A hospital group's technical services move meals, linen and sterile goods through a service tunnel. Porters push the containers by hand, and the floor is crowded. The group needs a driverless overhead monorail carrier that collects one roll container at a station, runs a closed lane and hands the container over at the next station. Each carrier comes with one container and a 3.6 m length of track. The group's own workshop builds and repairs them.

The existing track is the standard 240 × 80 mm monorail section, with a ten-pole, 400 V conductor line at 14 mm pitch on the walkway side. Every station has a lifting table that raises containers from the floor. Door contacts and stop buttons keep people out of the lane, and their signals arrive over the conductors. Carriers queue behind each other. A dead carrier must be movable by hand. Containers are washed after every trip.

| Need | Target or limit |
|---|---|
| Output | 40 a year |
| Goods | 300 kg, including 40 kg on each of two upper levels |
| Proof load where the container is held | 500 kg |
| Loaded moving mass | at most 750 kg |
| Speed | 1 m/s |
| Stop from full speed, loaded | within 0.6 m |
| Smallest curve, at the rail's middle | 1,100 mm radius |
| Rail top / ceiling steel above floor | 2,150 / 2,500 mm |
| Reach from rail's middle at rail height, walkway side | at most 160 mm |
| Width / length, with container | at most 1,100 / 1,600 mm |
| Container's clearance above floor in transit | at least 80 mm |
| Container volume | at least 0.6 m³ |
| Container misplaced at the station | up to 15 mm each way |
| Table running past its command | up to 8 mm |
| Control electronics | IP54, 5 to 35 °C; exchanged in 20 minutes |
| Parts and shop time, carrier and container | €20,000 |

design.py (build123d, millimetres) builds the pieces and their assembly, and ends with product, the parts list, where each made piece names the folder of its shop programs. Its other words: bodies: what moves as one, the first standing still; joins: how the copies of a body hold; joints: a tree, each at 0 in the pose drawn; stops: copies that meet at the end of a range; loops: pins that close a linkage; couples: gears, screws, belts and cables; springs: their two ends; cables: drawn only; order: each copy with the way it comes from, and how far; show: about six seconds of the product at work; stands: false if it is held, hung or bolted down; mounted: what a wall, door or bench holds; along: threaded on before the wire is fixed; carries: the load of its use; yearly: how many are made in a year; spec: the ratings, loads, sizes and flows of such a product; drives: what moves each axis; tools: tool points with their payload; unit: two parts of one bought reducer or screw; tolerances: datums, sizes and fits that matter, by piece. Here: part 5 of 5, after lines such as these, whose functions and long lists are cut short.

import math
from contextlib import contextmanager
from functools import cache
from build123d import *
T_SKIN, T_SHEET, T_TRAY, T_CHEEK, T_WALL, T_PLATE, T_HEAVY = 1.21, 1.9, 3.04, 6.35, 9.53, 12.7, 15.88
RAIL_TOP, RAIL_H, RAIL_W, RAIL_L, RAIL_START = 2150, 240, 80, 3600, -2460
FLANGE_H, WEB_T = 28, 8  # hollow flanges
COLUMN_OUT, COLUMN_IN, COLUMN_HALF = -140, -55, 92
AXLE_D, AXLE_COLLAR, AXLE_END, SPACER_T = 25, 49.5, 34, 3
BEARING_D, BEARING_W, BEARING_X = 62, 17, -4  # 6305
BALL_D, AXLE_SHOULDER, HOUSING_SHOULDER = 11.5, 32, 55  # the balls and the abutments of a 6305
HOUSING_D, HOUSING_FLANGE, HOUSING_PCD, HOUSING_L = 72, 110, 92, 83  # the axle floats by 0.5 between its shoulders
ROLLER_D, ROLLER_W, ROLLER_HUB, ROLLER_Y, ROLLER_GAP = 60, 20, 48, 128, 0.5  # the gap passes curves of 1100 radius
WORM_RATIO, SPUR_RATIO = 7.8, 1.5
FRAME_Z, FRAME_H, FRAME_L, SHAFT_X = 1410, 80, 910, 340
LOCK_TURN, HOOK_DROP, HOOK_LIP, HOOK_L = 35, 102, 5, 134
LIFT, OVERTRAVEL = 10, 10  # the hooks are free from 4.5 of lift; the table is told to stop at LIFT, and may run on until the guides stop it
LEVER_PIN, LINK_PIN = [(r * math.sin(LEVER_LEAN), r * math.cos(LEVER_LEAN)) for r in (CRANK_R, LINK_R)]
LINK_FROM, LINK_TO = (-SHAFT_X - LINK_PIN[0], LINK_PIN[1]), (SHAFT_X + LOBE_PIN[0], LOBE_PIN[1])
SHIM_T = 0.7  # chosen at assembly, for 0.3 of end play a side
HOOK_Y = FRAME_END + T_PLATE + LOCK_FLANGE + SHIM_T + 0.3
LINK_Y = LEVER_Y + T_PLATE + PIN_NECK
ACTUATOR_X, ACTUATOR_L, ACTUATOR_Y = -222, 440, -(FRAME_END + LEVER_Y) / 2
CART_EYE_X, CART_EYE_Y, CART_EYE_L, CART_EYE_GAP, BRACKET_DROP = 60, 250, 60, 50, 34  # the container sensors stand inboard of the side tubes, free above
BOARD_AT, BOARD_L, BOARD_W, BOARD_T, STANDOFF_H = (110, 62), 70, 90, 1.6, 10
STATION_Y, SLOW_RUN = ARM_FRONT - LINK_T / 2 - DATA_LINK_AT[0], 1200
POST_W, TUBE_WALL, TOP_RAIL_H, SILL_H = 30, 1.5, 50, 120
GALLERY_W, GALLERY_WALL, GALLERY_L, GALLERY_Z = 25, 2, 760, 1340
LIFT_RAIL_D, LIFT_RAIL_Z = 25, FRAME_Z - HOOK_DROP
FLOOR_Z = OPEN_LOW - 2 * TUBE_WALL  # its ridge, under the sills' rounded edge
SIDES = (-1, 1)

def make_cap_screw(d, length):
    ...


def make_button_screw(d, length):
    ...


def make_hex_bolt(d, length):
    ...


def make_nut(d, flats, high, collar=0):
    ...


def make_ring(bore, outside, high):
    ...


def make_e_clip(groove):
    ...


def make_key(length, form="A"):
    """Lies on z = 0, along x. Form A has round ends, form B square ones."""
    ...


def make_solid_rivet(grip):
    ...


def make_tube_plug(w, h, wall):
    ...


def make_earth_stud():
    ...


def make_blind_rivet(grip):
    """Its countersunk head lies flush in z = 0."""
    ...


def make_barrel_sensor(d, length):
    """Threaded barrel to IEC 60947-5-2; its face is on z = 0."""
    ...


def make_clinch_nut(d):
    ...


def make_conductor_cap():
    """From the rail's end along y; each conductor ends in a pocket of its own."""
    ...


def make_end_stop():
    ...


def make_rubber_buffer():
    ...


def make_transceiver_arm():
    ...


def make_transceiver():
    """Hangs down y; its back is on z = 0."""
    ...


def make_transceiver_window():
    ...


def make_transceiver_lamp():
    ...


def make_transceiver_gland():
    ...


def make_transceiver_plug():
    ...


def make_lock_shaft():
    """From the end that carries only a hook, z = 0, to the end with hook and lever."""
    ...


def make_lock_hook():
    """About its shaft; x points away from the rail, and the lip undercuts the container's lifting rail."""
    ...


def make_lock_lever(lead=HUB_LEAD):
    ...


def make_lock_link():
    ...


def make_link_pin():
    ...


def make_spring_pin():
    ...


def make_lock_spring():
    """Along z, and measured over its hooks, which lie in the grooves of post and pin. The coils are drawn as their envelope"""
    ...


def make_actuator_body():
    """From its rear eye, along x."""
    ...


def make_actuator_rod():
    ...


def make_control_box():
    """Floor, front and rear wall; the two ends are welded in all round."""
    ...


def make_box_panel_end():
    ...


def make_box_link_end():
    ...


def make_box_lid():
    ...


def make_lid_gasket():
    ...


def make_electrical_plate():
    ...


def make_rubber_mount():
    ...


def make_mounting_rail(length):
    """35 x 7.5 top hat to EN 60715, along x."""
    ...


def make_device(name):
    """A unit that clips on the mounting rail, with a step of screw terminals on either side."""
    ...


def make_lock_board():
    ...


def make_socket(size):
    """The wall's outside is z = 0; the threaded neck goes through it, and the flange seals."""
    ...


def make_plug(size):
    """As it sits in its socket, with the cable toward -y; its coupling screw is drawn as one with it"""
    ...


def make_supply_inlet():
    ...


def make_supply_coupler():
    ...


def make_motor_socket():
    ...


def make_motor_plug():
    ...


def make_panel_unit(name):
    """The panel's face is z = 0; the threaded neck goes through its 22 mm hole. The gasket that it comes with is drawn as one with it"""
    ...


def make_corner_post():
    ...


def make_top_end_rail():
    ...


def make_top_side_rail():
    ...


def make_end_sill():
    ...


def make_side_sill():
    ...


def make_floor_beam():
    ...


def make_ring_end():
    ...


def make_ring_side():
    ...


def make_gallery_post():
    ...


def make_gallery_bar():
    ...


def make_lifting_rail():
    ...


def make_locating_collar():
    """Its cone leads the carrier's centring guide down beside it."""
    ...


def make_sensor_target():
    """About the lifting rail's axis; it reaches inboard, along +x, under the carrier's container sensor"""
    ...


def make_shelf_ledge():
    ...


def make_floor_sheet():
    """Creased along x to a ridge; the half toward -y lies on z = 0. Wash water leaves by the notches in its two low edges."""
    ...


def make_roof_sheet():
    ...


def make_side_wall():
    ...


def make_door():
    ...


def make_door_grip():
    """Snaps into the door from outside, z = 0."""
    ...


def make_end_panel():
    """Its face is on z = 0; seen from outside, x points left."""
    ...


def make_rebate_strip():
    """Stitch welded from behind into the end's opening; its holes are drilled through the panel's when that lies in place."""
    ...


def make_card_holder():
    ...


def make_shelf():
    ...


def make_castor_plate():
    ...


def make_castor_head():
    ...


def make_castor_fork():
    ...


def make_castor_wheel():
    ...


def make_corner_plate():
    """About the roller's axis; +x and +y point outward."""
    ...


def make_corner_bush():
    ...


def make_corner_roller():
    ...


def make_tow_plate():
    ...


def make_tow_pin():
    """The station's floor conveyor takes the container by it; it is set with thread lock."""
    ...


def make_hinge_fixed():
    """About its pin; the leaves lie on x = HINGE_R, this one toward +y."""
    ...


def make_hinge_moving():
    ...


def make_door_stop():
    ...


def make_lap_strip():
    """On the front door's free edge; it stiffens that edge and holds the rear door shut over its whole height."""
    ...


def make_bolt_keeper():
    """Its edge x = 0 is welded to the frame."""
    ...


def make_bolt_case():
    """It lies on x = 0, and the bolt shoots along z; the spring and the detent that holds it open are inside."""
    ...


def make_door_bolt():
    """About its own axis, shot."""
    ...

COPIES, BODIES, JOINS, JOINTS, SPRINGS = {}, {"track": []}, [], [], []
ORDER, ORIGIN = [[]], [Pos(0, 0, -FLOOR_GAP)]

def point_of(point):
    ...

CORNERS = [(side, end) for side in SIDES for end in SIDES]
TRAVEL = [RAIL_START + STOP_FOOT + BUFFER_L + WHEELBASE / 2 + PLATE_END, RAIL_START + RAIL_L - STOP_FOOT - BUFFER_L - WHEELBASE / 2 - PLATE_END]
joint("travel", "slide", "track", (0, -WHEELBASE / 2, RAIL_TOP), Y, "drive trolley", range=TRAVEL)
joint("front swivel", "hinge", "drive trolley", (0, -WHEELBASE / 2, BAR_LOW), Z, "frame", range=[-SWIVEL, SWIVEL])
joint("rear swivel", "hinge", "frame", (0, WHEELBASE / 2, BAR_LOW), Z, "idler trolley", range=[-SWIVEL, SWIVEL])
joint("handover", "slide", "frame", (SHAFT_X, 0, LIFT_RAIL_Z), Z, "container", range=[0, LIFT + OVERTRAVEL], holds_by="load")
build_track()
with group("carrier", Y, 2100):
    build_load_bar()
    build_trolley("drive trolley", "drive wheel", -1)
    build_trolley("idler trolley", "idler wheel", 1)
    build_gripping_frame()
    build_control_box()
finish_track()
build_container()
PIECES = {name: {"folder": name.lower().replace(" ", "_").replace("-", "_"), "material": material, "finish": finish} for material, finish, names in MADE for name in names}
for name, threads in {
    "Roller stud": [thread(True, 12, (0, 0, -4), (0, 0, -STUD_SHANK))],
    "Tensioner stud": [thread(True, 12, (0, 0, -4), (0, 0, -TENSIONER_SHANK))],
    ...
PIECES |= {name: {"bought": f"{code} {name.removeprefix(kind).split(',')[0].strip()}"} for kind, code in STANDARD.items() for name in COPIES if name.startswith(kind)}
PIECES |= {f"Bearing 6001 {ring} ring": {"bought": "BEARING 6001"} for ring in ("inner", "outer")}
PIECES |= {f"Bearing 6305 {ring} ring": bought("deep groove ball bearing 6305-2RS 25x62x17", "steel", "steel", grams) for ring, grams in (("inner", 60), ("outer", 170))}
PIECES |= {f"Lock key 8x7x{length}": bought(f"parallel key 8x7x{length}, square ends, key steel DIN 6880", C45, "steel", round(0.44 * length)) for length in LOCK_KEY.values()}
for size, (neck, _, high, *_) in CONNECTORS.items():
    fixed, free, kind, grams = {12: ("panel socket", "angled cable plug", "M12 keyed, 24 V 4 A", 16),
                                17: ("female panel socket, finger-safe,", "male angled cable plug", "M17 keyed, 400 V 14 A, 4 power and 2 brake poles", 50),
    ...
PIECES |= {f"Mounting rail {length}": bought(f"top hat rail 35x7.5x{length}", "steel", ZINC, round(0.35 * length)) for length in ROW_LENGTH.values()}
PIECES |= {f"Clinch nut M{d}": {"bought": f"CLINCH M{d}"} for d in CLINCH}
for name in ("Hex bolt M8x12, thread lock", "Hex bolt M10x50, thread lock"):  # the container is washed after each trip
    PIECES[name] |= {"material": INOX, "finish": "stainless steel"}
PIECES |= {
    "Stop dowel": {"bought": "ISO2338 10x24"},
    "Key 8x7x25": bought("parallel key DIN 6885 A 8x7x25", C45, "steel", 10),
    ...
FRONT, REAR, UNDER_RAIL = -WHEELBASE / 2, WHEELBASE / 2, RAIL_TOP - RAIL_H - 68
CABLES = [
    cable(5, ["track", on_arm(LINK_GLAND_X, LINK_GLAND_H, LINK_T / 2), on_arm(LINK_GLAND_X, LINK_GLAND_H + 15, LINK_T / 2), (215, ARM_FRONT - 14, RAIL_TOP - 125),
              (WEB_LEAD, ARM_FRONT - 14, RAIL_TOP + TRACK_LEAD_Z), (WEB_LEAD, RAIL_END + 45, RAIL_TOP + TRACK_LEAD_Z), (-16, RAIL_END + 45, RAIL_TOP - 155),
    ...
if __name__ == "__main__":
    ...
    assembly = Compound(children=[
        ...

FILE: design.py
        *[place * make_cap_screw(6, 30) for place in COPIES["Cap screw M6x30, thread lock"]],  # Cap screw M6x30, thread lock
        *[place * make_lock_shaft() for place in COPIES["Lock shaft"]],  # Lock shaft
        *[place * make_ring(AXLE_D + 0.2, 35, SHIM_T) for place in COPIES["Shim"]],  # Shim
        *[place * make_key(12, "B") for place in COPIES["Lock key 8x7x12"]],  # Lock key 8x7x12
        *[place * make_key(25, "B") for place in COPIES["Lock key 8x7x25"]],  # Lock key 8x7x25
        *[place * make_lock_hook() for place in COPIES["Lock hook"]],  # Lock hook
        *[place * make_link_pin() for place in COPIES["Link pin"]],  # Link pin
        *[place * make_actuator_body() for place in COPIES["Actuator body"]],  # Actuator body
        *[place * make_actuator_rod() for place in COPIES["Actuator rod"]],  # Actuator rod
        *[place * make_e_clip(8) for place in COPIES["E-clip 8"]],  # E-clip 8
        *[place * make_lock_lever() for place in COPIES["Lock lever"]],  # Lock lever
        *[place * make_spring_pin() for place in COPIES["Spring pin"]],  # Spring pin
        *[place * make_lock_spring() for place in COPIES["Lock spring"]],  # Lock spring
        *[place * make_barrel_sensor(12, 70) for place in COPIES["Lock sensor"]],  # Lock sensor
        *[place * make_barrel_sensor(18, CART_EYE_L) for place in COPIES["Container sensor"]],  # Container sensor
        *[place * make_lock_link() for place in COPIES["Lock link"]],  # Lock link
        *[place * make_hex_bolt(12, 30) for place in COPIES["Hex bolt M12x30, thread lock"]],  # Hex bolt M12x30, thread lock
        *[place * make_control_box() for place in COPIES["Control box"]],  # Control box
        *[place * make_box_panel_end() for place in COPIES["Box panel end"]],  # Box panel end
        *[place * make_box_link_end() for place in COPIES["Box link end"]],  # Box link end
        *[place * make_clinch_nut(5) for place in COPIES["Clinch nut M5"]],  # Clinch nut M5
        *[place * make_earth_stud() for place in COPIES["Earth stud"]],  # Earth stud
        *[place * make_ring(5.3, 10, 1) for place in COPIES["Washer M5"]],  # Washer M5
        *[place * make_nut(5, 8, 4.7) for place in COPIES["Nut M5"]],  # Nut M5
        *[place * make_socket(12) for place in COPIES["Socket M12"]],  # Socket M12
        *[place * make_nut(16, 19, 4) for place in COPIES["Socket nut M16"]],  # Socket nut M16
        *[place * make_plug(12) for place in COPIES["Plug M12"]],  # Plug M12
        *[place * make_supply_inlet() for place in COPIES["Supply inlet M23"]],  # Supply inlet M23
        *[place * make_motor_socket() for place in COPIES["Motor socket M17"]],  # Motor socket M17
        *[place * make_nut(20, 24, 4) for place in COPIES["Socket nut M20"]],  # Socket nut M20
        *[place * make_supply_coupler() for place in COPIES["Supply coupler M23"]],  # Supply coupler M23
        *[place * make_motor_plug() for place in COPIES["Motor plug M17"]],  # Motor plug M17
        *[place * make_rubber_mount() for place in COPIES["Rubber mount"]],  # Rubber mount
        *[place * make_electrical_plate() for place in COPIES["Electrical plate"]],  # Electrical plate
        *[place * make_ring(3, 4.2, STANDOFF_H) for place in COPIES["Board standoff"]],  # Board standoff
        *[place * make_clinch_nut(4) for place in COPIES["Clinch nut M4"]],  # Clinch nut M4
        *[place * make_mounting_rail(260) for place in COPIES["Mounting rail 260"]],  # Mounting rail 260
        *[place * make_button_screw(4, 6) for place in COPIES["Button screw M4x6, thread lock"]],  # Button screw M4x6, thread lock
        *[place * make_device("Circuit breaker") for place in COPIES["Circuit breaker"]],  # Circuit breaker
        *[place * make_device("Contactor") for place in COPIES["Contactor"]],  # Contactor
        *[place * make_device("Power supply") for place in COPIES["Power supply"]],  # Power supply
        *[place * make_device("Frequency converter") for place in COPIES["Frequency converter"]],  # Frequency converter
        *[place * make_mounting_rail(195) for place in COPIES["Mounting rail 195"]],  # Mounting rail 195
        *[place * make_device("Terminal strip") for place in COPIES["Terminal strip"]],  # Terminal strip
        *[place * make_device("Controller") for place in COPIES["Controller"]],  # Controller
        *[place * make_device("Safety relay") for place in COPIES["Safety relay"]],  # Safety relay
        *[place * make_lock_board() for place in COPIES["Lock board"]],  # Lock board
        *[place * make_cap_screw(3, 6) for place in COPIES["Cap screw M3x6, thread lock"]],  # Cap screw M3x6, thread lock
        *[place * make_panel_unit("Stop button") for place in COPIES["Stop button"]],  # Stop button
        *[place * make_panel_unit("Reset button") for place in COPIES["Reset button"]],  # Reset button
        *[place * make_nut(22, 27, 6) for place in COPIES["Panel nut M22"]],  # Panel nut M22
        *[place * make_panel_unit("Isolator") for place in COPIES["Isolator"]],  # Isolator
        *[place * make_panel_unit("Operator panel") for place in COPIES["Operator panel"]],  # Operator panel
        *[place * make_barrel_sensor(18, 60) for place in COPIES["Data link"]],  # Data link
        *[place * make_box_lid() for place in COPIES["Box lid"]],  # Box lid
        *[place * make_lid_gasket() for place in COPIES["Lid gasket"]],  # Lid gasket
        *[place * make_cap_screw(6, 16) for place in COPIES["Cap screw M6x16, thread lock"]],  # Cap screw M6x16, thread lock
        *[place * make_end_stop() for place in COPIES["End stop"]],  # End stop
        *[place * make_rubber_buffer() for place in COPIES["Rubber buffer"]],  # Rubber buffer
        *[place * make_conductor_cap() for place in COPIES["Conductor end cap"]],  # Conductor end cap
        *[place * make_conductor_cap() for place in COPIES["Feed terminal"]],  # Feed terminal
        *[place * make_transceiver_arm() for place in COPIES["Transceiver arm"]],  # Transceiver arm
        *[place * make_transceiver() for place in COPIES["Transceiver"]],  # Transceiver
        *[place * make_transceiver_window() for place in COPIES["Transceiver window"]],  # Transceiver window
        *[place * make_transceiver_lamp() for place in COPIES["Transceiver lamp"]],  # Transceiver lamp
        *[place * make_transceiver_gland() for place in COPIES["Transceiver gland"]],  # Transceiver gland
        *[place * make_transceiver_plug() for place in COPIES["Transceiver plug"]],  # Transceiver plug
        *[place * make_corner_post() for place in COPIES["Corner post"]],  # Corner post
        *[place * make_end_sill() for place in COPIES["End sill"]],  # End sill
        *[place * make_side_sill() for place in COPIES["Side sill"]],  # Side sill
        *[place * make_floor_beam() for place in COPIES["Floor beam"]],  # Floor beam
        *[place * make_castor_plate() for place in COPIES["Castor plate"]],  # Castor plate
        *[place * make_floor_sheet() for place in COPIES["Floor sheet"]],  # Floor sheet
        *[place * make_shelf_ledge() for place in COPIES["Shelf ledge"]],  # Shelf ledge
        *[place * make_top_end_rail() for place in COPIES["Top end rail"]],  # Top end rail
        *[place * make_top_side_rail() for place in COPIES["Top side rail"]],  # Top side rail
        *[place * make_rebate_strip() for place in COPIES["Rebate strip"]],  # Rebate strip
        *[place * make_side_wall() for place in COPIES["Side wall"]],  # Side wall
        *[place * make_roof_sheet() for place in COPIES["Roof sheet"]],  # Roof sheet
        *[place * make_gallery_post() for place in COPIES["Gallery post"]],  # Gallery post
        *[place * make_lifting_rail() for place in COPIES["Lifting rail"]],  # Lifting rail
        *[place * make_locating_collar() for place in COPIES["Locating collar"]],  # Locating collar
        *[place * make_sensor_target() for place in COPIES["Sensor target"]],  # Sensor target
        *[place * make_gallery_bar() for place in COPIES["Gallery bar"]],  # Gallery bar
        *[place * make_ring_side() for place in COPIES["Ring side"]],  # Ring side
        *[place * make_ring_end() for place in COPIES["Ring end"]],  # Ring end
        *[place * make_tow_plate() for place in COPIES["Tow plate"]],  # Tow plate
        *[place * make_corner_plate() for place in COPIES["Corner plate"]],  # Corner plate
        *[place * make_door_stop() for place in COPIES["Door stop"]],  # Door stop
        *[place * make_door() for place in COPIES["Door"]],  # Door
        *[place * make_hinge_fixed() for place in COPIES["Hinge fixed leaf"]],  # Hinge fixed leaf
        *[place * make_hinge_moving() for place in COPIES["Hinge moving leaf"]],  # Hinge moving leaf
        *[place * make_bolt_keeper() for place in COPIES["Bolt keeper"]],  # Bolt keeper
        *[place * make_lap_strip() for place in COPIES["Lap strip"]],  # Lap strip
        *[place * make_bolt_case() for place in COPIES["Bolt case"]],  # Bolt case
        *[place * make_door_bolt() for place in COPIES["Door bolt"]],  # Door bolt
        *[place * make_tube_plug(POST_W, POST_W, TUBE_WALL) for place in COPIES["Post plug"]],  # Post plug
        *[place * make_tube_plug(GALLERY_W, GALLERY_W, GALLERY_WALL) for place in COPIES["Gallery plug"]],  # Gallery plug
        *[place * make_door_grip() for place in COPIES["Door grip"]],  # Door grip
        *[place * make_shelf() for place in COPIES["Shelf"]],  # Shelf
        *[place * make_end_panel() for place in COPIES["End panel"]],  # End panel
        *[place * make_card_holder() for place in COPIES["Card holder"]],  # Card holder
        *[place * make_solid_rivet(T_SHEET + T_SKIN) for place in COPIES["Card rivet"]],  # Card rivet
        *[place * make_blind_rivet(2 * T_SHEET) for place in COPIES["Panel rivet"]],  # Panel rivet
        *[place * make_tow_pin() for place in COPIES["Tow pin"]],  # Tow pin
        *[place * make_corner_roller() for place in COPIES["Corner roller"]],  # Corner roller
        *[place * make_corner_bush() for place in COPIES["Corner bush"]],  # Corner bush
        *[place * make_hex_bolt(10, 50) for place in COPIES["Hex bolt M10x50, thread lock"]],  # Hex bolt M10x50, thread lock
        *[place * make_castor_head() for place in COPIES["Castor head"]],  # Castor head
        *[place * make_castor_fork() for place in COPIES["Castor fork"]],  # Castor fork
        *[place * make_castor_wheel() for place in COPIES["Castor wheel"]],  # Castor wheel
        *[place * make_hex_bolt(8, 12) for place in COPIES["Hex bolt M8x12, thread lock"]],  # Hex bolt M8x12, thread lock
    ])

product = {
    "name": "Overhead monorail carrier for hospital containers",
    "yearly": 40,
    "pieces": PIECES,
    "bodies": BODIES,
    "joins": JOINS,
    "joints": JOINTS,
    "stops": [
        {"joint": "travel", "at": TRAVEL[0], "between": ["Roller ear-1", "Rubber buffer-1"]},
        {"joint": "travel", "at": TRAVEL[1], "between": ["Roller ear-4", "Rubber buffer-2"]},
        {"joint": "handover", "at": 0, "between": ["Lifting rail-1", "Lock hook-1"]},
        {"joint": "handover", "at": LIFT + OVERTRAVEL, "between": ["Lifting rail-1", "Centring guide-1"]},
        {"joint": "right lock", "at": LOCK_TURN, "between": ["Lock hook-3", "Stop dowel-3"]},
    ],
    "loops": [
        # eight guide rollers, not pins in a slot, keep the idler trolley on the rail; the swivels turn only where the track curves
        *[{"between": ["track", "idler trolley"], "type": "slot", "along": [0, 1, 0], "at": point_of((0, REAR + side * ROLLER_Y, RAIL_TOP - FLANGE_H / 2)),
           "axis": [0, 0, 1]} for side in SIDES],
        {"between": ["lock link", "left lock"], "at": point_of((LINK_FROM[0], LINK_Y, FRAME_Z + LINK_FROM[1])), "axis": [0, 1, 0]},
        {"between": ["actuator rod", "right lock"], "at": point_of((SHAFT_X + LEVER_PIN[0], ACTUATOR_Y, FRAME_Z + LEVER_PIN[1])), "axis": [0, 1, 0]},
    ],
    "couples": [
        {"follows": "drive wheel", "drive": "travel", "between": ["Wheel tread-1", "Rail-1"], "friction": True},
        {"follows": "idler wheel", "drive": "travel", "between": ["Wheel tread-2", "Rail-1"], "friction": True},
        {"follows": "gearbox output", "drive": "drive wheel", "between": ["Plain pulley-1", "Pulley-1"], "belt": "Toothed belt-1"},
        {"follows": "layshaft", "drive": "gearbox output", "ratio": -SPUR_RATIO, "between": ["Gearbox layshaft-1", "Gearbox output-1"], "unit": True},
        {"follows": "motor rotor", "drive": "layshaft", "ratio": WORM_RATIO, "between": ["Gearbox worm-1", "Gearbox layshaft-1"], "unit": True},
    ],
    "springs": SPRINGS,
    "drives": [
        {"joint": "travel", "by": ["Motor stator-1", "Motor rotor-1"], "rated": 460, "peak": 700, "speed": 1000, "brake": True},
        {"joint": "right lock", "by": ["Actuator body-1", "Actuator rod-1"], "rated": 19, "peak": 31, "speed": 25, "brake": True},
    ],
    "tools": [{"on": "Floor sheet-1", "at": point_of((0, 0, FLOOR_Z)), "payload_kg": 300}],
    "carries": [{"on": ["Floor sheet-1"], "newtons": 2200}, {"on": ["Shelf-1"], "newtons": 400}, {"on": ["Shelf-2"], "newtons": 400}],
    "spec": {
        "size": [996, RAIL_L, 2401],
        "grams": 400000,
        "volts": 400,
        "watts": 750,
        "loads": [{"on": f"Lock hook-{k}", "newtons": 1230, "way": [0, 0, -1], "at": point_of((side * SHAFT_X, end * (HOOK_Y + T_PLATE / 2), LIFT_RAIL_Z - LIFT_RAIL_D / 2))}
                  for k, (side, end) in enumerate(CORNERS, 1)],  # the lock's proof load of 500 kg
    },
    "tolerances": {  # about the drawn sizes, which are the middles of H7 and k5; the shoulders leave 0.3 to 0.7 of float
        "Bearing housing": {"general": "ISO 2768-mK", "datums": [[HOUSING_PCD / 2, 0, BEARING_X - COLUMN_IN], [HOUSING_D / 2, 0, 70]],
                            "features": [*[{"at": [0, 0, z], "size": "JS7", "position": 0.03, "ra": 1.6} for z in (BEARING_W / 2, HOUSING_L - BEARING_W / 2)],
                                         *[{"at": [(HOUSING_SHOULDER + BEARING_D) / 4, 0, z], "place": 0.05} for z in (BEARING_W, HOUSING_L - BEARING_W)]]},
        "Axle": {"general": "ISO 2768-mK", "datums": [[14, 0, AXLE_COLLAR / 2]],
                 "features": [*[{"at": [AXLE_D / 2, 0, side * (AXLE_COLLAR + BEARING_W) / 2], "size": "js5", "position": 0.02, "ra": 0.8} for side in SIDES],
                              {"at": [14, 0, -AXLE_COLLAR / 2], "place": 0.1}]},
    },
    "cables": CABLES,
    "order": ORDER[0],
    "show": [
        {"move": {"travel": STATION_Y}, "seconds": 1.5},
        {"move": {"handover": LIFT}, "seconds": 0.3},
        {"move": {"right lock": LOCK_TURN}, "seconds": 1.4},
        {"move": {"right lock": 0}, "seconds": 1.4},
        {"move": {"handover": 0}, "seconds": 0.3},
        {"move": {"travel": -1250}, "seconds": 1.3},
    ],
    "stands": False,
    "mounted": ["Hanger head-1", "Hanger head-2", "Hanger head-3"],
}
